**Kick-off memo: outdoor drone dock**

Our security and inspection customers want to fly a camera quadcopter from sites where nobody is present. We need a docking station that shelters, launches, recovers and recharges one aircraft, all year, in rain, frost and full sun. Plan for 1,000 a year. This is a premium product: reliability comes before cost.

**The aircraft (given)**
- 2.11 kg; rotor span 786 mm wide by 652 mm long; landings up to 3 g.
- Front feet 486 mm apart; rear feet 444 mm apart and 352 mm further back.
- Four charging pads under the battery, 30 by 14 mm apart, on the centre line 230 mm behind the front feet and 14 mm above the ground. They take 16 to 22 V, up to 14 A.
- It lands square to the dock, within 70 mm of its mark.

**Site**
- Shut, the dock fits 1,150 mm wide, 1,000 mm deep and 1,600 mm high, weather sensors included. Mass is at most 125 kg.
- Docks stand in rows, so nothing may move outside that width. There is 500 mm free behind.
- Open, nothing round the aircraft stands more than 30 mm above the landing surface.
- It operates in wind up to 12 m/s. Shut and anchored to concrete, it survives 40 m/s.
- IP54 with the dock open.
- Supply is 100 to 240 V AC, at most 1,200 W. Two powered RJ45 ports and one USB type A port.

**Behaviour**
- From command to free for take-off: 20 s.
- After a mains failure it must still close over the aircraft. A technician must be able to open it by hand.
- It senses rain, wind, temperature and humidity before a flight.
- An emergency stop is within reach. Closing gaps either keep the 25 mm finger gap of ISO 13854 or press with less than 200 N.
- The battery is kept cool in summer and warm in winter.

Processes and suppliers are open.

---

**Getting a lid out of the way**

The hard part is the lid. It has to cover rotors 786 by 652 mm, then vanish: no sideways movement, 500 mm behind, and nothing over 30 mm above the deck. Two half-lids hinged at the sides would each be about 460 mm wide. Opened upright they wall in the aircraft; folded flat they leave the permitted width. A lid sliding straight back needs its own length, 835 mm. So I swing a one-piece roof over the back on two ears, about a low axis at y 63, z 685, which is 277 mm below the deck.

The angle follows from both ends. At 118 degrees the front lip comes to rest 12 mm above the deck, and the roof's sloping shoulder lies level, 63 mm over the stand's rear beam. At 100 degrees the lip would still stand about 136 mm above the deck. At 130 degrees the gap over the beam would fall below 20 mm. The open roof needs this room above the ground, so it also sets the height of the legs. The weather mast sweeps furthest back, at a radius of 753 mm, and reaches 383 mm behind the shut roof.

The blades fix the inside. With the roof shut, the rear tips at y 402 clear the liner by 12 mm. I get that by setting the liner's rear wall closer to the cover than its other walls. As the lip swings over the front blades, its radius of 508 mm passes their 493 mm.

**Driving the roof**

I estimate the roof at 17 kg, with its centre within 0.4 m of the axis: 17 × 9.81 × 0.4 = 67 N m. A 12 m/s wind pushes with about 82 N, at most 0.53 m out: 43 N m. The rim seal adds about 20. That makes 130 N m if everything coincides.

One drive with a cross tube would run straight through the electronics bay, so each ear gets its own drive. A 100 W motor at 3,000 rpm gives 0.32 N m. Through a 160:1 planetary head at 80% that is 41 N m, and two of them fall short. A 21:84 spur pair brings each side to about 158 N m. I rate it at 100 and limit it to 130, so the pair offers 200 N m against 130. The spur stage also moves the motor off the roof's axis, which leaves the output shaft hollow for the sensor cable.

At the limit the teeth carry 130 / 0.063 = 2,060 N on a 20 mm face, so wheel and pinion are case-hardened 16MnCr5. Each output shaft runs in two 6006 bearings, one in a milled aluminium case and one in its lid. A buffered pin in the wheel ends the swing both ways. Two encoders keep the sides together, and power-off brakes hold the roof.

**Putting the aircraft on its mark**

Four bars closing from four sides would need two axes of motion. Instead, two flat wedges close from left and right. Their flanks push the feet inward, and their points enter between front and rear feet, so the slopes also centre fore and aft. Drawn back by 100 mm, the slanted edges stand 80 mm off the feet at right angles (100 × 171 / 214), which covers the 70 mm landing error.

Each wedge rides on an MGN12 rail under the deck, driven by a screw of 4 mm lead. The gearmotor's 0.12 N m gives 2π × 0.12 × 0.35 / 0.004 = 66 N. I rate it at 50 N, against roughly 10 N of foot friction. At 600 rpm it moves 40 mm/s.

Once the aircraft is centred, a small actuator lifts four sprung pins to the battery. Their 4 × 1.5 = 6 N cannot lift a 21 N aircraft, and 14 A over two pins a pole is 7 A on pins rated for 10.

**Keeping water and heat apart**

The deck has slots and vents, so I accept water under it. A flat top plate below the deck is the real roof of the electronics, with four 14 mm drains. Thermoelectric modules in a bulkhead cool or heat air that circulates through a foam duct to the battery and back. I estimate 90 W pumped, of which fans and duct walls take 27. The electronics get filtered outside air: 165 W in 40 m³/h warms it by 12 K. Because that air is damp, control and encoder boards still need a protective coating.

**Materials at a thousand a year**

The stand is made from laser-cut mild steel, which is stiff and puts weight low. The body's frame is folded 5052 aluminium, mostly 2.3 and 3 mm. Neither needs tooling. The side panels, deck and roof cover are vacuum formed in ASA, the roof's liner in ABS; forming asks for draft and large corner radii. Screw holes in side panels and deck ribs are wide, because plastic grows more than metal. Only the ear covers are injection moulded: they need ribs and a close step over the roof's side. The foam parts we make are die cut, apart from the moulded duct.

**Power, cables and stopping**

The 48 V supply feeds 7.5 A to the climate driver and 15 A to a 154 Wh backup battery, which runs the roof drives, the charger and the 24 V converter. The stop button has two contacts: one drops the contactor for roof drives and charger, the other cuts fences and contact lift. A T-handle underneath releases both roof brakes. The roof sensors' cable passes through the left shaft and up the ear. Every pin-out on the control board has its own plug.

**Building and servicing it**

Legs and beam come first, then the floor pan with its cheeks, the roof drives, tray, motors, bulkhead and top plate. Skins, deck, fences and roof follow. Each hub is reamed together with its ear plate and stays a marked pair, which makes a replacement ear plate awkward. Boards, supply and roof motors come out through a 510 by 164 mm opening at the rear.

**Check against the brief**

- Size shut: met. 1,042 mm wide with the anchor lugs swung out and site cables left aside, 890 deep, 1,409 high.
- Mass: 109 kg estimated; to be weighed.
- Room behind: met, 383 mm. Nothing moves outside the width.
- Height round the aircraft: met as drawn. The highest items are the fence screws, 14 mm above the deck. The open roof's lip lies at 12 mm, so the edge that it gets under People may add 18 mm at most.
- Landing error: met, 80 mm, for a square landing.
- Landing at 3 g: 2.11 × 9.81 × 3 = 62 N on a 4 mm plastic deck over two ribs; to be tested.
- Time: fences 2.5 s, contact 1.5 s, roof 108 / 18 + 10 / 4 = 8.5 s with its slow last 10 degrees, so 12.5 s in sequence, ramps and warning flash not counted. To be tested.
- Operating wind: missed. The torque suffices, 200 N m against 130. But a gust can add up to 43 N m, and the roof backs off at 40 over its learnt torque, so it may stop in a 12 m/s wind. Before release that threshold must rise above the gust, in the slow last 10 degrees too, which is safe only with the edges named under People. How far it rises has to be worked out together with them, and tested.
- Storm: to be tested. At 40 m/s each windward foot pulls up with roughly 300 N. The anchor sits 80 mm to the side in the foot's lug, so prying can load it with 300 × 98 / 18 = 1,600 N. Unanchored, the dock tips at about 27 m/s, so anchors are compulsory.
- IP54, and battery temperature in frost and sun: to be tested.
- Input power: 22.5 A × 48 V / 0.9 = 1,200 W. There is no margin; to be tested. If it draws more, the climate driver must be held back while the aircraft charges. Voltage: met, the supply takes 100 to 240 V AC.
- Charging pads and ports: met. Two RJ45 sockets with PoE and one USB type A socket sit in the belly. The 300 W charger holds the full 14 A up to 21.4 V, and a little less at 22 V.
- Mains failure and hand opening: provided; to be tested. At their peaks the roof drives and the converter draw 8 + 5.5 = 13.5 A, but the backup battery is rated for 10. So without mains the control board must cap the drives or shed other loads, and how has to be worked out. The roof shuts only once the charger reads the battery on all four pins, so the charger stays on backup power too: it still reads the battery then, but does not charge it.
- Weather sensing: met before flight. The wind and rain sensors hang behind the dock while it is open, so they read only with the roof shut.
- People: missed. The ears keep 26 mm or more from the legs. The fences press with less than 120 N and the contact lift with 60 at most, both under the 200 allowed. Elsewhere on the roof, motor current is the only guard. It trips at about 80 N at the lip, and 145 N at the shortest lever in the slow last 10 degrees. In mid-swing, anything caught less than 200 mm from the axis could see more than 200 N. This needs testing first. Before release ears and roof rim must get pressure-sensitive edges that stop and reverse the drives, whichever way the roof moves. On the ears they take up part of the 26 mm gap, so they must keep that below 200 N as well; at the front the shut rim stands only 6 mm over the light ring, so room must be made for them there. Their profile, that room and the way of their cables past the pivots have to be worked out.
- Emergency stop: met. It sits at the front, on the band above the grille, 890 mm up and 255 mm left of the middle. On the dock's side, a hand in a row of docks would have to reach it through a gap of about 200 mm, beside a moving roof. Here the button's head stands 54 mm in front of the roof's lip, which never comes further forward than when it is shut.
- Cost: not costed.

The model does not have the pressure-sensitive edges, the room for them, the raised threshold, the load limit on backup power or the boards' coating yet.

design.py (build123d, millimetres) builds the pieces and their assembly, and ends with product, the parts list, where each made piece names the folder of its shop programs. Its other words: bodies: what moves as one, the first standing still; joins: how the copies of a body hold; joints: a tree, each at 0 in the pose drawn; stops: copies that meet at the end of a range; couples: gears, screws, belts and cables; cables: drawn only; order: each copy with the way it comes from, and how far; show: about six seconds of the product at work; beside: lies by the product; bends: pressed aside as the other moves; carries: the load of its use; yearly: how many are made in a year; spec: the ratings, loads, sizes and flows of such a product; drives: what moves each axis; tools: tool points with their payload; tolerances: datums, sizes and fits that matter, by piece. Part 1 of 4:

FILE: design.py
"""Drone dock: a stand, a body with its landing deck, two centring fences, a charge contact, and a roof that swings behind the body."""
import math
from functools import cache

from build123d import *


# ---------------------------------------------------------------- sizes
# Stock sheet, with its inside bend radius
THIN, STEEL, PANEL, FRAME, PLATE, THICK = 1.52, 1.9, 2.28, 3.04, 4.76, 9.53
BOND = 0.15  # glue line under the trimmed rim of a formed shell
BEND = {THIN: 2, STEEL: 3, PANEL: 3, FRAME: 4, PLATE: 6}

# Stand; outlines are (y, z)
HALF_WIDTH, LEG_WIDTH, LEG_TOP, SOLE_Z = 478, 110, 622, 28
LEG_X = HALF_WIDTH - LEG_WIDTH / 2
TOE, KNEE, HIP, HIP_REAR = (-374, SOLE_Z), (-407, 244), (-224, LEG_TOP), (-20, LEG_TOP)
HAUNCH, INSTEP, HEEL_TOP, HEEL = (75, 475), (-66, 187), (300, 124), (300, SOLE_Z)
BEAM_REAR, BEAM_CORNER, BEAM_TUCK, BEAM_FRONT_DROP = 380, 395, 12, 72
BEAM_SCREWS_X, BEAM_SCREWS_Z = (LEG_X - 36, LEG_X + 36), (66, 98)  # set wide, as the beam braces the legs against side wind
DRIVER_HOLE, DRIVER_SLOT = 24, 18
FEET_Y, FOOT_D, FOOT_H = (-338, 258), 50, 14
ANCHOR_REACH, ANCHOR_HOLE, LUG_W, LUG_T = 80, 14, 36, 6
WELD_NUT = {8: (14, 6.5, 10.5, 0.9), 12: (19, 10, 14.8, 1.4)}  # DIN 929: flats, height, the sheet's hole, height of the collar
GLAND_AT = (-175, 166)
LEG_HATCH = [(-150, 232), (-270, 352), (-335, 240), (-295, 130), (-150, 185)]
LEG_HATCH_HOLES = [(-163, 226), (-267, 330), (-320, 239), (-287, 147)]
LEG_VENTS = [(-352, 209), (-344, 176), (-342, 145)]

# Body
BODY_X, BODY_FRONT, BODY_REAR, BODY_TOP, SEAM_X = 430, -408, 402, 920, 307
FRONT_CUT, REAR_CUT, BODY_CORNER, SKIN = (95, 80), (95, 90), 70, 3.5
BROW, CHIN = (-433, 862), (-230, LEG_TOP)  # the grille's slope runs between these
BELLY_Z, BELLY_REAR, RUMP_Z = 540, 200, 850
UNDER_TOP, FLOOR_Z = BODY_TOP - FRAME, LEG_TOP + FRAME
CHEEK_X, CHEEK_FRONT, CHEEK_REAR, CHEEK_BOLT_X, LEG_BOLT_X = 414.5, -320, 300, 396, 392
BULKHEAD_Y, TRAY_X, TRAY_FRONT = -200, 320, -55
TRAY_Z = FLOOR_Z + PANEL
STOP_AT, STOP_HOLE, SHAFT_HOLE = (-255, 31), 22.3, 45  # 22 mm control station on the front band: (x, distance up from the brow)
SIDE_HOLES = [(-150, 665), (-204, 665), (-303, 785), (135, 880), (240, 862), (190, 600)]
SIDE_HOLE, SIDE_WASHER, LOCK_WASHER = 5.5, 0.8, 2.5  # the wide holes let the panels grow in the sun
SERVICE_AT, SERVICE_SIZE, SERVICE_SEAL, SERVICE_SCREW, SERVICE_LAP, SERVICE_POST = 240, (510, 164), 12, 19, 28, 10  # on the rear slope
EXHAUSTS_X, EXHAUST_Y = [(-330, -205), (-175, -60)], -204  # behind the grille's lip
# On the grille: (x, distance down the slope)
GRILLE_CORNER, GRILLE_LIP, GRILLE_LIP_X = 83, 331, 365
VENT_PITCH, VENT_WIDTH, VENT_LENGTH = 10, 4, 28
VENT_ROWS = [(152, -290, 29), (186, -340, 37), (220, -330, 39), (254, -310, 34)]  # distance, first x, count
LIP_VENT_AT, LIP_VENTS, LIP_VENT_PITCH, LIP_VENT_LENGTH = GRILLE_LIP - 16, 36, 2 * VENT_PITCH, 22
HATCH_AT, HATCH_SIZE, HATCH_LAP = (170, 130), (240, 144), 20
LAMP_AT, AIR_SENSOR_AT, AIR_SENSOR_SIZE = (187, 95), (-210, 61), (40, 10)
PULL_AT, PULL_SIZE = (394, 178), (26, 76)

# Light ring and deck
RING_TOP, RING_WALL, RING_EDGE, RING_LEAN, RING_LAP = 938, 2.5, 10, (8, 45, 8), 14
RING_GAP, RING_GASKET = 2, (7, 3)  # the ring stands on a sponge tape of this width and thickness, and slides on it as it grows
DECK_X, DECK_FRONT, DECK_REAR, DECK_WALL, DECK_CORNER, DECK_EDGE, DECK_DRAFT = 422, -360, 394, 4, 90, 10, 5
DECK_FRONT_CUT, DECK_REAR_CUT = (92, 90), (92, 86)
RIB, RIB_WIDTH, RIB_LENGTH, RIBS_Y, RIB_HOLE = 38.1, 12.7, 720, (-110, 285), 6.6  # air and water pass their ends
RIB_SCREWS_X, DECK_POSTS = (-350, -170, 0, 170, 350), [(300, -318), (-300, -318)]
TOP_DRAINS, TOP_DRAIN = [(368, -300), (362, -218)], 14  # into the wet room behind the grille
DECK_Z = BODY_TOP + RIB + DECK_WALL
FOAM_T, THIN_FOAM = 10, 6
RIM_GAP, SEAL_Z, SEAL_WALL = 14, RING_TOP + 1, 1.2  # the roof's rim stands so far off the deck all round
SEAL = [(0, 0), (12, 0), (RIM_GAP + 3, 5), (RIM_GAP + 3, 6.5), (11, 10), (0, 10)]  # (out from the deck, up); the rim folds its nose in by 3
SUPPLY_AT, SUPPLY_D, DECK_VENT, DECK_VENTS, DECK_VENT_PITCH = (0, 45), 76, (56, 6), 5, 12  # under the battery
FRONT_VENT_AT, FRONT_VENT, FRONT_VENTS = (-80, -295), (50, 6), 10
SCOOP_X, SCOOP_R, SCOOP_DEPTH, SCOOP_SLOPE = 95, 40, 7, 15  # in the deck's front edge
ROOF_SENSOR_X, ROOF_SENSOR_UP = 25, 14.5
ROOF_MAGNET_Y = -386.5  # under 20 from the sensor when the roof is shut

# Fences; the outline is the right one's, closed
FENCE = [(306, -250), (306, 330), (262, 330), (240, 266), (112, 95), (250, -98), (262, -275), (288, -275)]
FENCE_WINDOW = [(142, 95), (228, -25), (228, 210)]
FENCE_Y, FENCE_TRAVEL, FENCE_Z, FENCE_CORNER = 67, 100, DECK_Z + 1, 8
CARRIER_X, CARRIER_LENGTH, CARRIER_BASE, BLADE, BLADE_SLOT, SLOT = 268, 44, 5, 10, 10.4, 12
FENCE_HANGER = 30  # the fence hangs from its top by a screw so far each side of the carrier's blade
FENCE_HOLES = [(283, -240), (CARRIER_X, FENCE_Y - FENCE_HANGER), (130, 95), (CARRIER_X, FENCE_Y + FENCE_HANGER), (282, 308)]
CARRIAGE_Z, CARRIAGE_LENGTH, LEAD_Y, LEAD_Z, LEAD = BODY_TOP + 13, 45.4, 34, BODY_TOP + 24, 4  # MGN12 rail, Tr8x4 screw
RAIL_X, RAIL_LENGTH, BLOCK_T, BLOCK_W, BLOCK_H, BLOCK_HOLES = 318, 160, 12, 38, 36, 28
BLOCKS_X = (CARRIER_X - CARRIER_LENGTH / 2, CARRIER_X + CARRIER_LENGTH / 2 + FENCE_TRAVEL)
LEAD_SEAT = 18.99  # 626, N6
BRACKET_X, BRACKET_FOOT, BRACKET_W, LEAD_FLATS = 200, 30, 40, [(1.5, 9), (2.5, 22)]
CONTACT_Y, CONTACT_SIZE, CONTACT_Z, CONTACT_TRAVEL, BATTERY_Z = 130, (46, 30, 20), 948, 15, 976
CONTACT_PINS = [(x, y) for x in (-15, 15) for y in (-7, 7)]

# Roof, drawn shut
PIVOT_Y, PIVOT_Z, SWING = 63, 685, 118
FINGER_GAP = 28  # between the shut ear and the leg's top; ISO 13854 asks 25
RIM_Z, RIM_T, ROOF_X, ROOF_FRONT, ROOF_REAR, ROOF_TOP = 944, 3, 464, -402, 433, 1215
ROOF_Z = RIM_Z + RIM_T
ROOF_FRONT_CUT, ROOF_REAR_CUT, ROOF_LEAN, ROOF_CORNER = (122, 118), (116, 112), (3, 27, 4), 40
ROOF_WALL, LINER_INSET, LINER_WALL = 3.5, 18.5, 2.5
LINER_RELIEF = 9  # the liner's rear wall stands so much nearer the cover, clear of the aircraft's blades
ROOF_SHOULDER = (425, 1065)  # the slope above it lies level when the roof is open, 60 over the rear beam
RIM_CHAMFER = 0.8
MAST_AT, RAIN_AT, MAST_TOP = (0, 250), (-170, 250), 1409
SENSOR_STUB, SENSOR_HATCH, SENSOR_CAP = 13, 70, 34  # nut and plug of each sensor are reached through the liner
ROOF_CABLE_Y, ROOF_CABLE_X = -40, 453
EAR_Z = LEG_TOP + FINGER_GAP
EAR = [(-212, EAR_Z), (133, EAR_Z), (276, 976), (191, 1065), (-49, 1065)]
EAR_INNER, EAR_OUTER, EAR_WALL, EAR_EDGE, EAR_DRAFT, EAR_SCREW_X = 439.5, 478.5, 3, 5, 2, 450
EAR_TABS = [(0, 32), (0, 178), (4, 190), (1, 280)]  # edge of the ear, and distance along it; the last holds the rear edge
EAR_GATE_Y = -40
EAR_RIBS = [(815, -110, 185), (915, -70, 228)]  # z, from y, to y
BAR_HOLES, BAR_SIZE, BAR_AT = [(5, 24), (195, 24), (15, 57), (175, 57)], (220, 64), (100, 41)  # (y, height over the rim)
BAR_PINS = [(45, 41), (150, 41)]

# Roof drive, with z outward along the pivot from the cheek's inner face
MODULE, TEETH, PINION_TEETH, BACKLASH = 1.5, 84, 21, 0.08
RATIO, CENTRES = TEETH / PINION_TEETH, MODULE * (TEETH + PINION_TEETH) / 2
WHEEL_Z, WHEEL_FACE, WHEEL_HUB, WHEEL_HUB_D, WHEEL_BORE = -39, 20, 10, 50, 30.03
PINION_Z, PINION_FACE, PINION_BORE = -40, 22, 14.02
CASE_R, CASE_NECK, CASE_TOP, CASE_DEPTH, POCKET_D, PINION_POCKET, POCKET_Z = 80, 76, 116, 50, 134, 44, -17.5
SPIGOT_D, SPIGOT_H, SEAL_D, WEB_D, RELIEF_D = 62, 8, 47, 42, 33
MAIN_BEARING, PINION_BEARING, LEAD_BEARING = (30, 38.2, 55, 13), (25, 28.8, 37, 7), (6, 10.2, 19, 6)  # 6006, 6805, 626: bore, inner ring, outside, width
MAIN_BEARINGS_Z, PINION_BEARINGS_Z = (-16, -CASE_DEPTH - MAIN_BEARING[3]), (POCKET_Z, -CASE_DEPTH - PINION_BEARING[3])
SEAT_FIT = {MAIN_BEARING: -0.02, PINION_BEARING: 0.01}  # N7 and H7; both shafts k5
PINION_END_PLAY = 0.5  # the lid's seat is so much deeper than its bearing
STOP_CIRCLE, STOP_PIN, STOP_BUFFER, STOP_SLOT, STOP_DEPTH = 48, 12, 14, 14.4, 9  # the wheel's pin runs in a slot of the case, and ends the swing both ways
STOP_PINS = [(-STOP_CIRCLE * math.cos(math.radians(SWING / 2)), s * STOP_CIRCLE * math.sin(math.radians(SWING / 2))) for s in (-1, 1)]  # right, left
MOTOR_FLANGE, MOTOR_FLANGE_T, MOTOR_CIRCLE, MOTOR_PILOT, MOTOR_RECESS = 62, 10, 35, 50, 3.5  # face of a size 60 planetary head
LID_T, LID_CIRCLE, ENCODER_CIRCLE, ENCODER_D, ENCODER_GAP = 16, 73.5, 36, 82, 8
LID_Z = -CASE_DEPTH - LID_T
CASE_HOLES = [(x, y) for x in (-50, 50) for y in (-48, 48)]
DOWEL, DOWEL_LENGTH, DOWEL_TIGHT, DOWEL_FREE = 6, 14, 5.98, 6.03
HUB_Z, HUB_FACE, HUB_D, HUB_CIRCLE, CLIP_Z, EAR_HOLE = 9, ROOF_X - CHEEK_X, 62, 25, 45.5, 20
SHAFT_KEYS = [(8, 7, 28, -34, 11), (8, 7, 32, 27, 8.5)]  # DIN 6885, two opposite each other at wheel and hub: width, height, length, z, floor
MOTOR_KEY = (5, 5, 25, -44.5, 4)
# Turned outlines, (radius, z)
SHAFT = [(6, -67), (14.5, -67), (15.005, -66), (15.005, -19), (18, -19), (18, -16), (15.005, -16), (15.005, 7), (14.3, HUB_Z), (12.49, HUB_Z),
         (12.49, CLIP_Z), (11.95, CLIP_Z), (11.95, CLIP_Z + 1.3), (12.49, CLIP_Z + 1.3), (12.49, 48.5), (11.99, 49), (6, 49)]
HUB = [(13, HUB_Z), (20.5, HUB_Z), (21, HUB_Z + 0.5), (21, HUB_FACE - 10), (30.5, HUB_FACE - 10), (31, HUB_FACE - 9.5), (31, HUB_FACE - 0.5), (30.5, HUB_FACE),
       (18, HUB_FACE), (18, CLIP_Z), (12.5, CLIP_Z), (12.5, HUB_Z + 0.5)]  # a DIN 471 ring of 25 spreads to 34.2
PINION = [(7.5, -57), (12, -57), (12.505, -56.5), (12.505, -CASE_DEPTH), (13.7, -CASE_DEPTH), (13.7, POCKET_Z), (12.505, POCKET_Z), (12.505, -11), (12, -10.5),
          (PINION_BORE / 2, -10.5), (PINION_BORE / 2, -56.5)]

# Climate unit and electronics
SINK, SINK_BASE, SINK_H, FIN, FIN_PITCH, FINS, SINK_SCREW_X = 120, 6, 60, 1.8, 7.5, 11, 42.5
FAN, FAN_T, FAN_HOLES = 120, 25, 105
STACKS_X, STACK_Z, TEC, TEC_T, SINK_GAP, SPACER_D = (-265, -125), 800, 62, 18, 4, 8
DUCT_X, DUCT_REAR, DUCT_FLOOR, DUCT_TOP, DUCT_WALL, DUCT_CORNER, DUCT_DRAFT, DUCT_FALL = (-346, -44), -45, 692, 908, 10, 16, 1, 3
MOUTH_DRAFT = 3  # of the side walls, along which the mould's halves shut on each other in the duct's open front
NOSE, NOSE_FLOOR = [(-235, -90), (-75, -90), (52, 12), (52, 97), (-48, 97)], 850
DRAIN_AT, DRAIN_D, DRAIN_BOSS, WIRE_NOTCHES_Y = (-195, -73), 12, 32, (-172, -85)
RETURN_AT, RETURN_SIZE, COLLAR_W = (-195, -149), (230, 34), 10
BAY_FAN_AT, BAY_FILTER_AT, FILTER_CUT, FILTER_FRAME, MAT, MAT_T = (280, 800), (-240, 117), 125, 148, 118, 8
BREAKER_AT, RELEASE_AT = (160, 790), (130, -115)
SHROUD_X, SHROUD_Z = (-55, -335), 676
BOARD_AT, BOARD_SIZE, BOARD_T, BOARD_LIFT = (0, 45), (160, 100), 1.6, 10
BOARD_HOLES = [(x, y) for x in (-74, 0, 74) for y in (-44, 44)]
PLUGS = {"supply": (-60, 42), "stop": (-44, 42), "bay fan": (-29, 42), "lift": (-15, 42), "coil": (15, 42), "light": (29, 42), "lamp": (43, 42), "weather": (59, 42),
         "computer": (-58, -42), "left driver": (-38, -42), "climate": (-18, -42), "roof sensor": (18, -42), "right driver": (38, -42), "charger": (58, -42),
         "left encoder": (-73, -22), "left home": (-73, -3), "left fence": (-73, 20), "right encoder": (73, -22), "right home": (73, -3), "right fence": (73, 20)}
ENCODER_PLUG, ENCODER_BORE = (24, 12), 12
PORTS = {"Mains inlet": [(300, 80)], "Network port": [(300, 155), (240, 155)], "USB port": [(240, 80)]}
EARTH_AT, PAN_EARTH_AT, WALL_EARTH_AT, HEATER_AT = (285, 5), (-270, 55), (270, 690), (0, -195)
TOP_EARTH_AT, CHEEK_EARTH_AT, COVER_EARTH_X = (270, 250), (200, 800), -200
GASKET_T, GASKET_W, GASKET_AT = 12.7, 16, (-191, 771)  # squeezed to 9
BULKHEAD_FLANGE_X, END_SQUEEZE, CORD_D, CORD_SQUEEZE = 345, 3, 4, 0.5
PAD_X = (1 - BULKHEAD_FLANGE_X, DUCT_X[1])  # cold pad and lid butt against the left end gasket
BULKHEAD_GROMMETS = [(-362, 680), (-25, 690), (90, 700)]
TOP_GROMMETS = [(-100, 85), (80, 99), (35, -260), (45, 158)]

# The aircraft
FRONT_FOOT, REAR_FOOT, PROP_R = (243, -100), (222, 252), 150  # wherever they stop, the blades stay 12 inside the shut roof
FRONT_MOTOR_Z, REAR_MOTOR_Z, GIMBAL_AT = 1050, 1028, (0, -80, 1038)


# ---------------------------------------------------------------- modelling aids
BASE = (Align.CENTER, Align.CENTER, Align.MIN)
TOP = (Align.CENTER, Align.CENTER, Align.MAX)
SIDES = (1, -1)  # right, left
UP, DOWN, FRONT, REAR = (0, 0, 1), (0, 0, -1), (0, -1, 0), (0, 1, 0)
OPPOSITE = [Location(), Rot(0, 0, 180)]


def tan(degrees):
    return math.tan(math.radians(degrees))


def polar(radius, count, start=0):
    return [(radius * math.cos(math.radians(start + 360 * k / count)), radius * math.sin(math.radians(start + 360 * k / count))) for k in range(count)]


def grid(width, height):
    return [(x * width / 2, y * height / 2) for x in (-1, 1) for y in (-1, 1)]


def toward(a, b, distance):
    """The point so far from a on the way to b."""
    return tuple(u + (v - u) * distance / math.dist(a, b) for u, v in zip(a, b))


def at_height(a, b, z):
    return (a[0] + (b[0] - a[0]) * (z - a[1]) / (b[1] - a[1]), z)


def shifted(points, by, closed=False):
    """A line of straights, each moved to its left; by is one distance, or one for each straight."""
    ends = list(zip(points, [*points[1:], points[0]] if closed else points[1:]))
    lines = []
    for (a, b), d in zip(ends, by if isinstance(by, list) else [by] * len(ends)):
        way = (Vector(b) - Vector(a)).normalized()
        left = Vector(-way.Y, way.X) * d
        lines.append((Vector(a) + left, way, Vector(b) + left))
    pairs = zip([lines[-1], *lines], lines) if closed else zip(lines, lines[1:])
    corners = [p + u * ((q - p).cross(v).Z / u.cross(v).Z) for (p, u, _), (q, v, _) in pairs]
    if not closed:
        corners = [lines[0][0], *corners, lines[-1][2]]
    return [(c.X, c.Y) for c in corners]


def outline(points, radius=0):
    """A polygon; radius rounds all corners, or is a list with one for each."""
    turn = sum(a[0] * b[1] - a[1] * b[0] for a, b in zip(points, [*points[1:], points[0]]))
    with BuildSketch() as sketch:
        Polygon(*(points if turn > 0 else points[::-1]), align=None)
        for point, r in zip(points, radius if isinstance(radius, list) else [radius] * len(points)):
            if r:
                fillet(sketch.vertices().sort_by_distance(point)[0], r)
    return sketch.sketch


def strip(points, t):
    """Section of bent sheet: one face runs through the points, and the metal lies to their left."""
    lefts = [(Vector(b) - Vector(a)).cross(Vector(c) - Vector(b)).Z > 0 for a, b, c in zip(points, points[1:], points[2:])]
    near, far = [BEND[t] + t * left for left in lefts], [BEND[t] + t * (not left) for left in lefts]
    return outline([*points, *shifted(points, t)[::-1]], [0, *near, 0, 0, *far[::-1], 0])


def setback(t, angle=90):
    return (BEND[t] + t) * tan(angle / 2)


def flange(plane, a, b, t, length, angle=90):
    """Folds a flange up from a web that stands on the plane, left of the corner line from a to b."""
    start, end = plane.from_local_coords(a), plane.from_local_coords(b)
    way = (end - start).normalized()
    tip = (length * math.cos(math.radians(angle)), length * math.sin(math.radians(angle)))
    section = Plane(start, x_dir=way.cross(plane.z_dir), z_dir=-way) * strip([(-setback(t, angle) - 1, 0), (0, 0), tip], t)
    extrude(section, amount=(end - start).length, dir=way)


def holes(places, d, depth=12, over=0.5):
    with Locations(*[place * Pos(0, 0, over) for place in places]):
        Cylinder(d / 2, depth + over, align=TOP, mode=Mode.SUBTRACT)


def lead_in(places, d, size=0.4):
    with Locations(*places):
        Cone(d / 2 - size, d / 2 + size, 2 * size, align=TOP, mode=Mode.SUBTRACT)


def drilled(places, tap, pitch, thread, depth):
    """Blind tapped holes: the thread, and the core hole that runs on below it."""
    holes(places, tap, thread)
    holes(places, round(tap - pitch, 1), depth)


def rod(d, z0, z1, mode=Mode.ADD):
    with Locations((0, 0, z0)):
        Cylinder(d / 2, z1 - z0, align=BASE, mode=mode)


def block(low, high, mode=Mode.ADD):
    with Locations(low):
        Box(*(b - a for a, b in zip(low, high)), align=Align.MIN, mode=mode)


def slab(length, width, z0, z1, radius=2, mode=Mode.ADD):
    with BuildSketch(Plane.XY.offset(z0)) as shape:
        RectangleRounded(length, width, radius)
    extrude(shape.sketch, amount=z1 - z0, mode=mode)


def turned(points):
    revolve(Plane.XZ * outline(points), Axis.Z)


def facet(point, normal):
    """A face as point and outward normal, and its twin on the left."""
    return [(Vector(s * point[0], *point[1:]), Vector(s * normal[0], *normal[1:]).normalized()) for s in (SIDES if normal[0] else (1,))]


def walls(x, front, rear, front_cut, rear_cut, z, lean):
    """Eight walls round an oblong with cut corners at height z; sides, front and rear lean in by the three angles."""
    (fx, fy), (rx, ry), (s, f, r) = front_cut, rear_cut, map(tan, lean)
    return [*facet((x, 0, z), (1, 0, s)), *facet((0, front, z), (0, -1, f)), *facet((0, rear, z), (0, 1, r)),
            *facet((x, front + fy, z), (fy, -fx, fx * f + fy * s)), *facet((x, rear - ry, z), (ry, rx, rx * r + ry * s))]


def plan(x, front, rear, front_cut, rear_cut):
    half = [(x - front_cut[0], front), (x, front + front_cut[1]), (x, rear - rear_cut[1]), (x - rear_cut[0], rear)]
    return half + [(-a, b) for a, b in half[::-1]]


def faceted(facets, radius, z0, z1, inset=0, edge=0):
    """The solid inside the facets, its edges rounded by radius, from z0 to z1; inset moves its skin in, edge rounds its top rim."""
    with BuildPart() as solid:
        block((-800, -800, z0 - radius - 5), (800, 800, z1 + radius + 5))
        for point, normal in facets:
            split(bisect_by=Plane(point - normal * radius, z_dir=normal), keep=Keep.BOTTOM)
        offset(amount=radius - inset, kind=Kind.ARC)
        block((-800, -800, z0), (800, 800, z1 - (inset if edge else 0)), Mode.INTERSECT)
        if edge:
            fillet(solid.edges().group_by(Axis.Z)[-1], edge - inset)
    return solid.part


def facing(normal, points):
    return [Plane(point, z_dir=normal).location for point in points]


def within(frames, points, z=0, flip=False):
    """Places at (x, y) in each of the frames, at height z, looking up, or down if flipped."""
    return [frame * Pos(x, y, z) * Rot(180 * flip, 0, 0) for frame in frames for x, y in points]


def behind(places, grip):
    """Where the nuts sit, on the far side of the grip."""
    return [place * Pos(0, 0, -grip) * Rot(180, 0, 0) for place in places]


def on_face(a, b, xs, distances):
    """Places on a face of the body that runs across from a to b, (y, z), with the metal to its left."""
    return facing((0, b[1] - a[1], a[0] - b[0]), [(x, *toward(a, b, s)) for x in xs for s in distances])


# ---------------------------------------------------------------- lines, forms and frames
FRONT_LEAN = math.degrees(math.atan2(BODY_FRONT - BROW[0], BODY_TOP - BROW[1]))
SLOPE_INSIDE = shifted([BROW, CHIN], PANEL)
PAN_FRONT = at_height(*SLOPE_INSIDE, LEG_TOP)
PAN = [toward(PAN_FRONT, SLOPE_INSIDE[0], 32), PAN_FRONT, HIP_REAR, at_height(HIP_REAR, HAUNCH, BELLY_Z), (BELLY_REAR, BELLY_Z), (BODY_REAR, RUMP_Z),
       (BODY_REAR, UNDER_TOP), (BODY_REAR - 32, UNDER_TOP)]
BAND = shifted([(BODY_FRONT + 30, UNDER_TOP), at_height(BROW, (BODY_FRONT, BODY_TOP), UNDER_TOP), BROW, toward(BROW, CHIN, 32)], [0, 0, PANEL])
SIDE_OUTLINE = shifted([toward(BROW, CHIN, -12), CHIN, *PAN[2:5], toward(PAN[5], PAN[4], -12)], [PANEL + 0.3, *[FRAME + 0.3] * 4])
SIDE_OUTLINE += [(SIDE_OUTLINE[-1][0], UNDER_TOP - 0.3), (SIDE_OUTLINE[0][0], UNDER_TOP - 0.3)]
CHEEK = shifted([toward(BROW, CHIN, (CHEEK_FRONT - BROW[0]) / (CHIN[0] - BROW[0]) * math.dist(BROW, CHIN)), CHIN, *PAN[2:5],
                 toward(PAN[4], PAN[5], (CHEEK_REAR - BELLY_REAR) / (BODY_REAR - BELLY_REAR) * math.dist(*PAN[4:6])), (CHEEK_REAR, UNDER_TOP), (CHEEK_FRONT, UNDER_TOP)],
                [PANEL + 6, *[FRAME] * 4, 0, 0, 0], True)
TRAY_REAR = at_height(*shifted(PAN[4:6], FRAME), FLOOR_Z)
RUMP_SCREW = math.dist(PAN[4], PAN[5]) * (FLOOR_Z - BELLY_Z) / (RUMP_Z - BELLY_Z) + 16

BODY_WALLS = walls(BODY_X, BODY_FRONT, BODY_REAR, FRONT_CUT, REAR_CUT, BODY_TOP, (0, FRONT_LEAN, 0))
SIDE_WALLS = [BODY_WALLS[0], BODY_WALLS[4], BODY_WALLS[6],  # the ends have 2 degrees of draft from the seams
              facet((SEAM_X, BODY_FRONT, BODY_TOP), (tan(2), -1, tan(FRONT_LEAN)))[0], facet((SEAM_X, BODY_REAR, BODY_TOP), (tan(2), 1, 0))[0]]
RING_WALLS = walls(BODY_X, BODY_FRONT, BODY_REAR, FRONT_CUT, REAR_CUT, BODY_TOP, RING_LEAN)
DECK_PLAN = (DECK_X, DECK_FRONT, DECK_REAR, DECK_FRONT_CUT, DECK_REAR_CUT)
DECK_WALLS = walls(*DECK_PLAN, RING_TOP, (DECK_DRAFT,) * 3)
ROOF_PLAN = (ROOF_X, ROOF_FRONT, ROOF_REAR, ROOF_FRONT_CUT, ROOF_REAR_CUT)
ROOF_FACETS = [*walls(*ROOF_PLAN, ROOF_Z, ROOF_LEAN), *facet((0, 0, ROOF_TOP), UP), *facet((453, 0, 1160), (0.8, -0.1, 1)),
               *facet((0, -310, 1128), (0, -0.6, 1)), *facet((0, *ROOF_SHOULDER), (0, 1, tan(SWING - 90)))]
LINER_FACETS = [(point + Vector(REAR) * LINER_RELIEF if normal.X == 0 and normal.Y > 0 else point, normal) for point, normal in ROOF_FACETS]
EAR_EDGES = list(zip(EAR, [*EAR[1:], EAR[0]]))
EAR_FACETS = [(Vector(EAR_INNER, *a), (Vector(0, b[1] - a[1], a[0] - b[0]).normalized() + Vector(tan(EAR_DRAFT), 0, 0)).normalized()) for a, b in EAR_EDGES]
EAR_FACETS += facet((EAR_OUTER, 0, 0), (1, 0, 0))[:1]


def swung(angle):
    return Pos(0, PIVOT_Y, PIVOT_Z) * Rot(angle, 0, 0) * Pos(0, -PIVOT_Y, -PIVOT_Z)


HERE = [Location()]
OPEN = swung(-SWING)
SLOPE = Plane((0, *BROW), x_dir=(1, 0, 0), z_dir=(0, CHIN[1] - BROW[1], BROW[0] - CHIN[0])).location  # y runs up the slope, z out of the grille
RUMP = Plane((0, *PAN[4]), x_dir=(-1, 0, 0), z_dir=(0, PAN[5][1] - PAN[4][1], PAN[4][0] - PAN[5][0])).location  # likewise, on the rear slope
SERVICE = RUMP * Pos(0, SERVICE_AT)
LEGS = [Pos(s * LEG_X, 0, 0) for s in SIDES]
CASES = [Plane((s * CHEEK_X, PIVOT_Y, PIVOT_Z), x_dir=(0, s, 0), z_dir=(s, 0, 0)).location for s in SIDES]
SPINDLES = [OPEN * Plane((s * CHEEK_X, PIVOT_Y, PIVOT_Z), x_dir=UP, z_dir=(s, 0, 0)).location for s in SIDES]
PINIONS = [Pos(0, PIVOT_Y, PIVOT_Z + CENTRES) * Rot(RATIO * SWING, 0, 0) * Plane((s * CHEEK_X, 0, 0), x_dir=UP, z_dir=(s, 0, 0)).location for s in SIDES]
MOTORS = [case * Pos(0, CENTRES, LID_Z) * Rot(0, 180, 0) for case in CASES]
ROOF_SIDES = [Plane((s * ROOF_X, 0, ROOF_Z), x_dir=(0, 1, 0), z_dir=(s, 0, tan(ROOF_LEAN[0]))).location for s in SIDES]
FENCE_DRIVES = [Pos(0, FENCE_Y, 0) * Rot(0, 0, turn) for turn in (0, 180)]
LEAD_AXES = [drive * Plane((0, LEAD_Y, LEAD_Z), x_dir=(0, 1, 0), z_dir=(1, 0, 0)).location for drive in FENCE_DRIVES]
BLOCKS = [axis * place for axis in LEAD_AXES for place in (Pos(0, 0, BLOCKS_X[0]) * Rot(0, 180, 0), Pos(0, 0, BLOCKS_X[1]))]
HOT_SINKS = [Plane((x, BULKHEAD_Y - SINK_GAP, STACK_Z), x_dir=(1, 0, 0), z_dir=FRONT).location for x in STACKS_X]
COLD_SINKS = [sink * Pos(0, 0, -TEC_T) * Rot(0, 180, 0) for sink in HOT_SINKS]
FANS = within(HOT_SINKS + COLD_SINKS, [(0, 0)], SINK_H + THIN)
PAD_Y = BULKHEAD_Y + PANEL + FOAM_T
BAY_FAN = Plane((BAY_FAN_AT[0], BULKHEAD_Y, BAY_FAN_AT[1]), x_dir=(1, 0, 0), z_dir=FRONT).location
BAY_FILTER = Plane((*BAY_FILTER_AT, BELLY_Z), x_dir=(1, 0, 0), z_dir=DOWN).location
RELEASE, DRAIN = facing(DOWN, [(*RELEASE_AT, LEG_TOP), (*DRAIN_AT, LEG_TOP)])
ENCODERS = [case * Pos(0, 0, LID_Z - ENCODER_GAP) * Rot(0, 180, 0) for case in CASES]


def on_slope(points, z=0):
    return within([SLOPE], [(x, -s) for x, s in points], z)


def on_tray(x, y, turn=0):
    return Pos(x, y, TRAY_Z) * Rot(0, 0, turn)


def on_bulkhead(x, z):
    return Plane((x, BULKHEAD_Y + PANEL, z), x_dir=(1, 0, 0), z_dir=REAR).location


def sideways(x, points, sides=SIDES):
    return [place for s in sides for place in facing((s, 0, 0), [(s * x, *p) for p in points])]


def on_ears(points):
    """On the ear plates, where they lie against the roof."""
    return [p for s, side in zip(SIDES, ROOF_SIDES) for p in within([OPEN * side], [(y, s * h) for y, h in points], PLATE)]


def ear_tab(edge, distance, s=1):
    """On the outside of the ear cover's skirt."""
    corner, normal = EAR_FACETS[edge]
    on_rim = Vector(EAR_INNER, *toward(*EAR_EDGES[edge], distance))
    rise = Vector(1, 0, 0) - normal * normal.X
    p = on_rim + rise * ((EAR_SCREW_X - EAR_INNER) / rise.X)
    return Plane((s * p.X, p.Y, p.Z), z_dir=(s * normal.X, normal.Y, normal.Z)).location


# Bought boxes with a foot at each end (catalogue name, size, grams, finish, places, keyed sockets)
UNIT_FOOT, UNIT_FOOT_T, SOCKET, SOCKET_H, SOCKET_PITCH = 14, 2, 10, 6, 13
UNITS = {
    "Power supply": ("power supply 100-240 V AC to 48 V 1200 W, with fuse, filter and fused outputs", (280, 120, 41), 2000, "aluminium", [on_tray(0, 172)], 4),
    "Backup battery": ("DC UPS 48 V 15 A: LiFePO4 pack 48 V 3.2 Ah, 10 A, with charger, fuses, protection and thermistor", (72, 140, 96), 1800, "black plastic", [on_tray(-245, 180, 90)], 3),
    "Computer": ("rugged computer 24 V 40 W, 512 GB, with radio and PoE switch", (124, 96, 48), 800, "dark grey paint", [on_tray(-175, 10)], 7),
    "Charger": ("battery charger module 48 V to 16-22 V, 14 A 300 W, with heat sink", (96, 80, 42), 450, "aluminium", [on_tray(152, 10)], 6),
    "Contactor": ("safety contactor 48 V 30 A, two poles, coil 24 V", (44, 44, 62), 300, "dark grey plastic", [on_tray(195, 175, 90)], 5),
    "Converter": ("DC converter 48 V to 24 V 240 W", (62, 40, 60), 350, "aluminium", [on_tray(272, 215)], 3),
    "Roof driver": ("brushless motor driver 48 V 10 A with current limit and brake output, RS-485", (96, 62, 30), 220, "black paint",
                    [Plane((s * CHEEK_X, 60, 845), x_dir=(0, 1, 0), z_dir=(-s, 0, 0)).location for s in SIDES], 3),
    "Climate driver": ("thermoelectric controller 48 V 10 A, reversing, with air probe, 5 V sensor supply and thermal cut-out", (84, 62, 28), 180, "black paint", [on_bulkhead(30, STACK_Z)], 10),
    "Breaker": ("two-pole circuit breaker 250 V 16 A with surge arrester and sealed lever", (54, 84, 62), 320, "light grey plastic", [on_bulkhead(*BREAKER_AT)], 2),
}


def unit_holes(*names):
    return [p for n in names for p in within(UNITS[n][4], [(s * (UNITS[n][1][0] + UNIT_FOOT) / 2, 0) for s in SIDES], UNIT_FOOT_T)]


def unit_sockets(name):
    count = UNITS[name][5]
    columns = min(count, (UNITS[name][1][0] - 4) // SOCKET_PITCH)
    return [((k % columns - (columns - 1) / 2) * SOCKET_PITCH, (k // columns - (count - 1) // columns / 2) * SOCKET_PITCH) for k in range(count)]


# Screws: standard, thread, length, and the places of their heads; right side first. All carry a locking and sealing patch.
SINK_TAPPED, SINK_CLEAR = [(SINK_SCREW_X, 20), (-SINK_SCREW_X, -20)], [(SINK_SCREW_X, -20), (-SINK_SCREW_X, 20)]
SINK_MOUNT, FAN_MOUNT = [(SINK_SCREW_X, -48), (-SINK_SCREW_X, 48)], grid(FAN_HOLES, FAN_HOLES)[::3]
CARRIER_HOLES, NUT_HOLES, BLADE_HOLES = grid(20, 20), [(0, LEAD_Y - 11), (0, LEAD_Y + 11)], [(-12, 0), (12, 0)]
LID_HOLES, LID_DOWELS = polar(LID_CIRCLE, 5, -90), polar(LID_CIRCLE, 5, 90)[1::3]
MOTOR_HOLES = [(x, CENTRES + y) for x, y in polar(MOTOR_CIRCLE, 4, 45)]
HUB_HOLES, HUB_DOWELS = polar(HUB_CIRCLE, 2, 30) + polar(HUB_CIRCLE, 2, -30), polar(HUB_CIRCLE, 2, 90)
CARRIERS = [drive * Pos(CARRIER_X, 0, CARRIAGE_Z) for drive in FENCE_DRIVES]
RAIL_HOLES, LIFT_HOLES, HOME_HOLES = [(-62.5, 0), (-12.5, 0), (62.5, 0)], [(18, 0), (-18, 0)], [(-8, 0), (8, 0)]
HOME_Y = -23.5  # 3 from the carriage
HOME_SWITCHES = within(FENCE_DRIVES, [(CARRIER_X, HOME_Y)], BODY_TOP)
SERVICE_HOLES = [(x * (SERVICE_SIZE[0] / 2 + SERVICE_SCREW) / 2, y * (SERVICE_SIZE[1] / 2 + SERVICE_SCREW)) for x in range(-2, 3) for y in (-1, 0, 1) if y or abs(x) == 2]
SERVICE_GAP = SERVICE_POST - FRAME  # the cover bottoms on its posts, with the gasket squeezed by 30%
FENCE_TOP = FENCE_Z + THICK + THIN
SCREWS = {
    "Beam screw": ("ISO4762", 8, 16, facing(REAR, [(s * x, HEEL[0] + STEEL + LOCK_WASHER, z) for s in SIDES for x in BEAM_SCREWS_X for z in BEAM_SCREWS_Z])),
    "Leg hatch screw": ("ISO7380", 4, 8, [p for s in SIDES for p in facing((-s, 0, 0), [(s * (HALF_WIDTH - LEG_WIDTH - THIN), *h) for h in LEG_HATCH_HOLES])]),
    "Leg screw": ("ISO4762", 8, 25, facing(UP, [(s * LEG_BOLT_X, y, FLOOR_Z + FRAME + LOCK_WASHER) for s in SIDES for y in range(-180, -53, 42)])),
    "Pan screw": ("ISO7380", 5, 10, [p for s in SIDES for p in on_face(*PAN[3:5], [s * CHEEK_BOLT_X], (40, 130)) + on_face(*PAN[4:6], [s * CHEEK_BOLT_X], (45, 145))]),
    "Bulkhead screw": ("ISO7380", 5, 10, facing(DOWN, [(x, BULKHEAD_Y + 18, LEG_TOP) for x in (-320, 0, 320)])),
    "Tray screw": ("ISO7380", 5, 10, facing(DOWN, [(s * 290, TRAY_FRONT + 18, LEG_TOP) for s in SIDES]) + on_face(*PAN[4:6], (290, -290), [RUMP_SCREW + 4])),
    "Cheek top screw": ("ISO7380", 5, 10, facing(UP, [(s * CHEEK_BOLT_X, y, BODY_TOP) for s in SIDES for y in (-275, -225, -15, 165, 265)])),
    "Bulkhead top screw": ("ISO7380", 5, 10, facing(UP, [(x, BULKHEAD_Y + 18, BODY_TOP) for x in (-320, 0, 320)])),
    "Rear top screw": ("ISO7380", 5, 10, facing(UP, [(x, BODY_REAR - 21, BODY_TOP) for x in (-270, 0, 270)])),
    "Band screw": ("ISO7380", 4, 10, facing(UP, [(x, BODY_FRONT + 19, BODY_TOP) for x in range(-270, 271, 180)])),
    "Side screw": ("ISO7380", 4, 10, sideways(BODY_X + SIDE_WASHER, SIDE_HOLES)),
    "Service screw": ("ISO7380", 4, 8, within([SERVICE], SERVICE_HOLES, SERVICE_GAP + PANEL)),
    "Grille top screw": ("ISO7380", 4, 8, on_slope([(x, 21) for x in (-285, 0, 285)])),
    "Grille foot screw": ("ISO7380", 4, 10, on_slope([(x, 291) for x in (-345, -190, 190, 345)])),
    "Hatch screw": ("ISO7380", 4, 8, on_slope([(HATCH_AT[0] + x, HATCH_AT[1] + s) for x, s in grid(HATCH_SIZE[0] - HATCH_LAP, HATCH_SIZE[1] - HATCH_LAP)], THIN)),
    "Deck screw": ("ISO10642", 4, 50, facing(UP, [(x, y, DECK_Z) for y in RIBS_Y for x in RIB_SCREWS_X] + [(*p, DECK_Z) for p in DECK_POSTS])),
    "Case screw": ("ISO4762", 6, 12, within(CASES, CASE_HOLES, FRAME)),
    "Lid screw": ("ISO4762", 5, 25, within(CASES, LID_HOLES, LID_Z, True)),
    "Motor screw": ("ISO4762", 5, 20, within(CASES, MOTOR_HOLES, LID_Z - MOTOR_FLANGE_T, True)),
    "Encoder screw": ("ISO4762", 3, 16, within(ENCODERS, polar(ENCODER_CIRCLE, 3, 90), BOARD_T)),
    "Hub screw": ("ISO7380", 6, 12, within(SPINDLES, HUB_HOLES, HUB_FACE + PLATE)),
    "Roof screw": ("ISO7380", 6, 16, on_ears(BAR_HOLES)),
    "Ear screw": ("ISO7380", 4, 8, [OPEN * ear_tab(*tab, s) for s in SIDES for tab in EAR_TABS]),
    "Rail screw": ("ISO4762", 4, 10, within(FENCE_DRIVES, [(RAIL_X + x, y) for x, y in RAIL_HOLES], UNDER_TOP, True)),
    "Block screw": ("ISO4762", 4, 12, within(FENCE_DRIVES, [(x, LEAD_Y + s * BLOCK_HOLES / 2) for x in (BLOCKS_X[0] - BLOCK_T / 2, BLOCKS_X[1] + BLOCK_T / 2) for s in SIDES], UNDER_TOP, True)),
    "Bracket screw": ("ISO7380", 4, 8, within(FENCE_DRIVES, [(BRACKET_X - 19, LEAD_Y + s * 12) for s in SIDES], UNDER_TOP, True)),
    "Gearmotor screw": ("ISO7380", 3, 6, within(LEAD_AXES, [(s * 8.5, 0) for s in SIDES], BRACKET_X)),
    "Lead set screw": ("ISO4026", 3, 5, [axis * Pos(0, flat + 5, BRACKET_X + z) * Rot(-90, 0, 0) for axis in LEAD_AXES for flat, z in LEAD_FLATS]),
    "Home screw": ("ISO4762", 3, 10, within(HOME_SWITCHES, HOME_HOLES, -FRAME, True)),
    "Carrier screw": ("ISO4762", 3, 8, within(CARRIERS, CARRIER_HOLES, CARRIER_BASE)),
    "Lead nut screw": ("ISO4762", 3, 16, within(CARRIERS, NUT_HOLES, CARRIER_BASE + 12)),
    "Fence screw": ("ISO7380", 4, 8, within(CARRIERS, BLADE_HOLES, FENCE_TOP - CARRIAGE_Z)),
    "Fence top screw": ("ISO7380", 3, 10, facing(UP, [(s * x, y, FENCE_TOP) for s in SIDES for x, y in FENCE_HOLES])),
    "Lift screw": ("ISO7380", 4, 10, facing(UP, [(x, CONTACT_Y + y, BODY_TOP) for x, y in LIFT_HOLES])),
    "Contact screw": ("ISO4762", 4, 20, facing(UP, [(0, CONTACT_Y, CONTACT_Z + 13)])),
    "Sink screw": ("ISO4762", 4, 12, within(HOT_SINKS, SINK_MOUNT, -SINK_GAP - PANEL, True)),
    "Stack screw": ("ISO4762", 4, 30, within(COLD_SINKS, SINK_CLEAR, SINK_BASE)),
    "Fan screw": ("ISO4762", 4, 35, within(FANS, FAN_MOUNT, FAN_T)),
    "Board screw": ("ISO7380", 3, 10, within([on_tray(*BOARD_AT)], BOARD_HOLES, BOARD_LIFT - PANEL + BOARD_T)),
    "Tray unit screw": ("ISO7380", 4, 8, unit_holes("Power supply", "Backup battery", "Computer", "Charger", "Contactor", "Converter")),
    "Driver screw": ("ISO7380", 4, 8, unit_holes("Roof driver")),
    "Bulkhead unit screw": ("ISO7380", 4, 8, unit_holes("Climate driver", "Breaker")),
}
# Self-clinching nuts: the screw that each takes, the grip, and the sheets that carry them
CHEEKS = ["Cheek right-1", "Cheek left-1"]
CLINCH_NUTS = {
    "Leg hatch nut": ("Leg hatch screw", THIN + STEEL, ["Leg inner plate-1", "Leg inner plate-2"]),
    "Pan nut": ("Pan screw", 2 * FRAME, CHEEKS),
    "Bulkhead nut": ("Bulkhead screw", FRAME + PANEL, ["Bulkhead-1"]),
    "Tray nut": ("Tray screw", FRAME + PANEL, ["Tray-1"]),
    "Cheek top nut": ("Cheek top screw", 2 * FRAME, CHEEKS),
    "Bulkhead top nut": ("Bulkhead top screw", FRAME + PANEL, ["Bulkhead-1"]),
    "Rear top nut": ("Rear top screw", 2 * FRAME, ["Floor pan-1"]),
    "Band nut": ("Band screw", FRAME + PANEL, ["Front band-1"]),
    "Grille top nut": ("Grille top screw", 2 * PANEL, ["Front band-1"]),
    "Grille foot nut": ("Grille foot screw", PANEL + FRAME, ["Floor pan-1"]),
    "Hatch nut": ("Hatch screw", THIN + PANEL, ["Grille-1"]),
    "Deck nut": ("Deck screw", DECK_Z - UNDER_TOP, ["Top plate-1"]),
    "Bracket nut": ("Bracket screw", FRAME + PANEL, ["Motor bracket-1", "Motor bracket-2"]),
    "Tray unit nut": ("Tray unit screw", UNIT_FOOT_T + PANEL, ["Tray-1"]),
    "Driver nut": ("Driver screw", UNIT_FOOT_T + FRAME, CHEEKS),
    "Bulkhead unit nut": ("Bulkhead unit screw", UNIT_FOOT_T + PANEL, ["Bulkhead-1"]),
}
CLEARANCE = {3: 3.4, 4: 4.5, 5: 5.5, 6: 6.6, 8: 9}
CLINCH = {4: (5.4, 7.9), 5: (6.4, 8.7)}  # shank, body
STANDOFF_D = {3: 4.2, 4: 7.1}
FEET = [Pos(s * LEG_X, y, 0) * turn for s in SIDES for y, turn in zip(FEET_Y, OPPOSITE)]
STOP = Plane((STOP_AT[0], *toward(BROW, (BODY_FRONT, BODY_TOP), STOP_AT[1])), x_dir=(0, BODY_FRONT - BROW[0], BODY_TOP - BROW[1]),
             z_dir=(0, BROW[1] - BODY_TOP, BODY_FRONT - BROW[0])).location  # the guard's short side runs up the band
PORT_PLACES = {name: facing(DOWN, [(*p, BELLY_Z) for p in points]) for name, points in PORTS.items()}
ALL_PORTS = sum(PORT_PLACES.values(), [])
ROOF_SENSORS = facing(UP, [(*MAST_AT, ROOF_TOP), (*RAIN_AT, ROOF_TOP)])
EARTHED = {  # each sheet round the mains has a stud of its own: its place, and the sheet's thickness
    "Floor pan-1": (behind(within([RUMP], [PAN_EARTH_AT]), FRAME)[0], FRAME), "Tray-1": (on_tray(*EARTH_AT), PANEL), "Bulkhead-1": (on_bulkhead(*WALL_EARTH_AT), PANEL),
    **{cheek: (place, FRAME) for cheek, place in zip(CHEEKS, behind(sideways(CHEEK_X, [CHEEK_EARTH_AT]), 0))},
    "Top plate-1": (Pos(*TOP_EARTH_AT, UNDER_TOP) * Rot(180, 0, 0), FRAME), "Service cover-1": (SERVICE * Pos(COVER_EARTH_X, 0, SERVICE_GAP) * Rot(180, 0, 0), PANEL)}
EARTH_STUDS = [place for place, _ in EARTHED.values()]
GROMMET_HOLE, RIM_HOLE = 20, 8.2
GROMMETS = {"Bulkhead grommet": [on_bulkhead(*p) for p in BULKHEAD_GROMMETS], "Top grommet": facing(UP, [(*p, BODY_TOP) for p in TOP_GROMMETS]),
            "Sole grommet": within(LEGS, [(0, GLAND_AT[0])], SOLE_Z + PLATE)}
RIM_SOCKET = facing(DOWN, [(-ROOF_CABLE_X, ROOF_CABLE_Y, RIM_Z)])[0]
SENSOR_HATCHES = behind(ROOF_SENSORS, LINER_INSET + LINER_WALL)


def heads(name):
    return SCREWS[name][3]


def nut_places(name):
    return behind(heads(CLINCH_NUTS[name][0]), CLINCH_NUTS[name][1])


def screw_holes(*names, depth=12):
    for name in names:
        holes(heads(name), CLEARANCE[SCREWS[name][1]], depth)


def nut_holes(*names):
    for name in names:
        holes(nut_places(name), CLINCH[SCREWS[CLINCH_NUTS[name][0]][1]][0], 4)


def earth_hole(sheet):
    holes([EARTHED[sheet][0]], 5, 4)


def handed(piece, side):
    with BuildPart() as twin:
        add(piece)
        if side < 0:
            mirror(about=Plane.YZ, mode=Mode.REPLACE)
    return twin.part


# ---------------------------------------------------------------- stand
LEG_INSIDE = LEG_WIDTH - 2 * STEEL
LEG_RADIUS = BEND[FRAME] + FRAME
SEAM = 1.75  # band and runner cover meet edge to edge, for a corner weld


def make_leg_outer_plate():
    tail = [(HEEL[0] + BEAM_TUCK, z) for z in (HEEL_TOP[1], SOLE_Z)]  # laps over the end of the rear beam
    with BuildPart() as plate:
        extrude(Plane.YZ * outline([TOE, KNEE, HIP, HIP_REAR, HAUNCH, INSTEP, HEEL_TOP, *tail], [0, *[LEG_RADIUS] * 4, BEND[FRAME], 0, 3, 3]), amount=STEEL / 2, both=True)
        holes(sideways(STEEL, [GLAND_AT], [1]), 16.5)
    return plate.part


def make_leg_inner_plate():
    with BuildPart() as plate:
        extrude(Plane.YZ * outline([TOE, KNEE, HIP, HIP_REAR, HAUNCH, INSTEP, HEEL_TOP, HEEL], [0, *[LEG_RADIUS] * 4, BEND[FRAME], LEG_RADIUS, 0]), amount=STEEL / 2, both=True)
        extrude(Plane.YZ * outline(shifted(LEG_HATCH, 22, True), 8), amount=STEEL, both=True, mode=Mode.SUBTRACT)
        holes(sideways(STEEL, LEG_HATCH_HOLES, [1]), CLINCH[4][0])
        holes(sideways(STEEL, LEG_VENTS, [1]), 10)
    return plate.part


def make_leg_hatch():
    with BuildPart() as hatch:
        extrude(Plane.YZ * outline(LEG_HATCH, 6), amount=THIN / 2, both=True)
        holes(sideways(THIN, LEG_HATCH_HOLES, [1]), CLEARANCE[4])
    return hatch.part


def make_leg_band_right():
    with BuildPart() as band:
        extrude(Plane.YZ * strip([toward(HAUNCH, HIP_REAR, SEAM), HIP_REAR, HIP, KNEE, TOE], FRAME), amount=LEG_INSIDE / 2, both=True)
        holes([LEGS[0].inverse() * p for p in heads("Leg screw")], CLEARANCE[8])
    return band.part


def make_leg_band_left():
    return handed(make_leg_band_right(), -1)


def make_runner_cover():
    with BuildPart() as cover:
        extrude(Plane.YZ * strip([HEEL, HEEL_TOP, INSTEP, toward(HAUNCH, INSTEP, SEAM)], FRAME), amount=LEG_INSIDE / 2, both=True)
        holes([LEGS[0].inverse() * p for p in heads("Beam screw")], WELD_NUT[8][2])
    return cover.part

def make_sole():
    with BuildPart() as sole:
        block((-LEG_INSIDE / 2, TOE[0] + 3.2, SOLE_Z), (LEG_INSIDE / 2, HEEL[0] - FRAME, SOLE_Z + PLATE))
        holes(facing(UP, [(0, y, SOLE_Z + PLATE) for y in FEET_Y]), WELD_NUT[12][2])
        holes(within(HERE, [(0, GLAND_AT[0]), (0, 0)], SOLE_Z + PLATE), GROMMET_HOLE)  # way in for the site's cable, and a drain
    return sole.part


def make_leg_saddle():  # spreads the body's weight to both side plates
    with BuildPart() as saddle:
        block((-LEG_INSIDE / 2, HIP[0] + 8, LEG_TOP - FRAME - PLATE), (LEG_INSIDE / 2, HIP_REAR[0] - 8, LEG_TOP - FRAME))
        holes([leg.inverse() * p for leg in LEGS for p in heads("Leg screw")], WELD_NUT[8][2], 18)
    return saddle.part


def make_rear_beam():
    top = Plane((0, 0, HEEL_TOP[1]), x_dir=(-1, 0, 0), z_dir=DOWN)
    end, back, drop = HALF_WIDTH - STEEL, setback(STEEL), HEEL_TOP[1] - SOLE_Z
    corners = [(-end, HEEL[0]), (end, HEEL[0]), (end, HEEL[0] + BEAM_TUCK), (BEAM_CORNER, BEAM_REAR), (-BEAM_CORNER, BEAM_REAR), (-end, HEEL[0] + BEAM_TUCK)]
    with BuildPart() as beam:
        wall = strip([toward(corners[2], corners[3], 1), *corners[3:5], toward(corners[5], corners[4], 1)], STEEL)  # its ends fold forward
        extrude(Plane.XY.offset(SOLE_Z) * wall, amount=drop - back - 2, dir=UP)
        for a, b in ((toward(corners[2], corners[3], 1), toward(corners[3], corners[2], 8)), (toward(corners[4], corners[5], 8), toward(corners[5], corners[4], 1))):
            extrude(Plane.XY.offset(SOLE_Z) * strip([a, b], STEEL), amount=drop - STEEL - 0.2, dir=UP)
        extrude(top * outline(shifted(corners, [back, 0, 0, back, 0, 0], True)), amount=STEEL)
        flange(top, *corners[:2], STEEL, BEAM_FRONT_DROP)
        flange(top, toward(corners[3], corners[4], 5), toward(corners[4], corners[3], 5), STEEL, drop)
        screw_holes("Beam screw")
        inner, outer = BEAM_SCREWS_X
        for s in SIDES:  # a driver reaches the outer screws through holes, the inner ones through slots across the fold
            a, b = (s * end, HEEL[0] + BEAM_TUCK), (s * BEAM_CORNER, BEAM_REAR)
            slant = (s * (b[1] - a[1]), end - BEAM_CORNER, 0)
            hole = toward(a, b, math.dist(a, b) * (end - outer) / (end - BEAM_CORNER))
            slot = [(s * inner, BEAM_REAR), b, toward(b, a, BEAM_CORNER - inner)]
            for z in BEAM_SCREWS_Z:
                holes(facing(slant, [(*hole, z)]), DRIVER_HOLE, 4)
                holes(facing(REAR, [(*slot[0], z)]) + facing(slant, [(*slot[2], z)]), DRIVER_SLOT, 4)
                extrude(Plane.XY.offset(z) * strip(slot[::-s], STEEL), amount=DRIVER_SLOT / 2, both=True, mode=Mode.SUBTRACT)
    return beam.part


# ---------------------------------------------------------------- core frame
def service_outline(margin=0):
    length, width = (size + 2 * margin for size in SERVICE_SIZE)
    return outline([(-length / 2, -width / 2), (length / 2, -width / 2), (length / 2, width / 2), (-length / 2, width / 2)], 6 + margin / 3)


def make_service_cover():  # supply, boards, drivers and roof motors are changed through its opening
    with BuildPart() as cover:
        extrude(service_outline(SERVICE_LAP), amount=PANEL, dir=UP)
        holes(within(HERE, SERVICE_HOLES, PANEL), CLEARANCE[4])
        holes([Pos(COVER_EARTH_X, 0, PANEL)], 5)
    return cover.part


def make_service_gasket():
    with BuildPart() as gasket:
        with BuildSketch():
            add(service_outline(SERVICE_SEAL + 1))
            add(service_outline(1), mode=Mode.SUBTRACT)
        extrude(amount=FOAM_T)
    return gasket.part


def make_floor_pan():
    length = math.dist(*PAN[4:6])
    shoulder = length * (BODY_REAR - REAR_CUT[1] - BELLY_REAR) / (BODY_REAR - BELLY_REAR) + 4
    corner = [(BODY_X + 0.5, 100), (BODY_X + 0.5, shoulder), (BODY_X - REAR_CUT[0] + 5, length - 4), (SEAM_X - 0.5, length - 4), (SEAM_X - 0.5, length + 200),
              (BODY_X + 10, length + 200), (BODY_X + 10, 100)]  # follows the side panel round its rear corner
    with BuildPart() as pan:
        extrude(Plane.YZ * strip(PAN, FRAME), amount=BODY_X, both=True)
        for s in SIDES:
            extrude(RUMP * outline([(s * x, y) for x, y in corner], [0, 190, 50, 0, 0, 0, 0]), amount=80, both=True, mode=Mode.SUBTRACT)
            x0, x1 = sorted((s * GRILLE_LIP_X, s * (BODY_X + 1)))
            block((x0, BROW[0], BELLY_Z), (x1, PAN_FRONT[0] + 5, BODY_TOP), Mode.SUBTRACT)
        for x0, x1 in EXHAUSTS_X:  # hot air and water leave here
            block((x0, BROW[0], BELLY_Z), (x1, EXHAUST_Y, BODY_TOP), Mode.SUBTRACT)
        extrude(SERVICE * service_outline(), amount=-FRAME, mode=Mode.SUBTRACT)
        holes(within([SERVICE], SERVICE_HOLES), STANDOFF_D[4], 4)
        screw_holes("Leg screw", "Pan screw", "Bulkhead screw", "Tray screw")
        nut_holes("Rear top nut", "Grille foot nut")
        holes([*ALL_PORTS, RELEASE], 20.5)
        holes([DRAIN], DRAIN_D)
        with Locations(BAY_FILTER):
            Box(FILTER_CUT, FILTER_CUT, 10, mode=Mode.SUBTRACT)
        earth_hole("Floor pan-1")
    return pan.part


def make_cheek_right():
    web = Plane((CHEEK_X + FRAME, 0, 0), x_dir=FRONT, z_dir=(-1, 0, 0))
    flip = lambda p: (-p[0], p[1])
    back = setback(FRAME)
    with BuildPart() as cheek:
        extrude(web * outline([flip(p) for p in shifted(CHEEK, [0, back, 3, back, back, 0, back, 0], True)]), amount=FRAME)
        for k, first, last, length in ((1, 18, 14, 42), (3, 14, 14, 34), (4, 16, 14, 34)):
            a, b = CHEEK[k], CHEEK[k + 1]
            flange(web, flip(toward(b, a, last)), flip(toward(a, b, first)), FRAME, length)
        for y0, y1 in ((-300, -205), (-35, 5), (140, 290)):  # the gaps let a driver reach the leg screws
            flange(web, flip((y0, UNDER_TOP)), flip((y1, UNDER_TOP)), FRAME, 34)
        screw_holes("Leg screw", "Case screw", depth=6)
        earth_hole(CHEEKS[0])
        nut_holes("Pan nut", "Cheek top nut", "Driver nut")
        holes(sideways(CHEEK_X + FRAME, SIDE_HOLES), STANDOFF_D[4], 4)
        holes(sideways(CHEEK_X + FRAME, [(PIVOT_Y, PIVOT_Z)]), SPIGOT_D + 0.3, 4)
    return cheek.part


def make_cheek_left():
    return handed(make_cheek_right(), -1)


def make_bulkhead():
    reach, back = BULKHEAD_Y + 30, setback(PANEL)
    with BuildPart() as wall:
        extrude(Plane.YZ * strip([(reach, UNDER_TOP), (BULKHEAD_Y, UNDER_TOP), (BULKHEAD_Y, FLOOR_Z), (reach, FLOOR_Z)], PANEL), amount=BULKHEAD_FLANGE_X, both=True)
        block((-CHEEK_X + 1, BULKHEAD_Y, FLOOR_Z + back + 2), (CHEEK_X - 1, BULKHEAD_Y + PANEL, UNDER_TOP - back - 2))
        with Locations(*HOT_SINKS):
            Box(TEC + 6, TEC + 6, TEC_T, mode=Mode.SUBTRACT)
        with Locations(BAY_FAN):
            Box(FILTER_CUT, FILTER_CUT, 10, mode=Mode.SUBTRACT)
        with Locations(on_bulkhead(*BREAKER_AT)):
            Box(37, 46, 10, mode=Mode.SUBTRACT)
        screw_holes("Sink screw")
        holes(heads("Stack screw"), 8, 24)
        nut_holes("Bulkhead nut", "Bulkhead top nut", "Bulkhead unit nut")
        holes(GROMMETS["Bulkhead grommet"], GROMMET_HOLE)
        earth_hole("Bulkhead-1")
    return wall.part


def make_tray():
    with BuildPart() as tray:
        extrude(Plane.YZ * strip([(TRAY_FRONT, FLOOR_Z), TRAY_REAR, toward(TRAY_REAR, shifted(PAN[4:6], FRAME)[1], 32)], PANEL), amount=TRAY_X, both=True)
        with BuildSketch(Plane.XY.offset(FLOOR_Z)):  # over the ports
            with Locations((270, 115)):
                RectangleRounded(84, 120, 10)
        extrude(amount=PANEL, mode=Mode.SUBTRACT)
        nut_holes("Tray nut", "Tray unit nut")
        holes(heads("Board screw"), STANDOFF_D[3])
        earth_hole("Tray-1")
    return tray.part


def air_ways():
    with BuildSketch() as ways:
        with Locations(RETURN_AT):
            RectangleRounded(*RETURN_SIZE, 6)
        with Locations(SUPPLY_AT):
            Circle(SUPPLY_D / 2)
    return ways.sketch
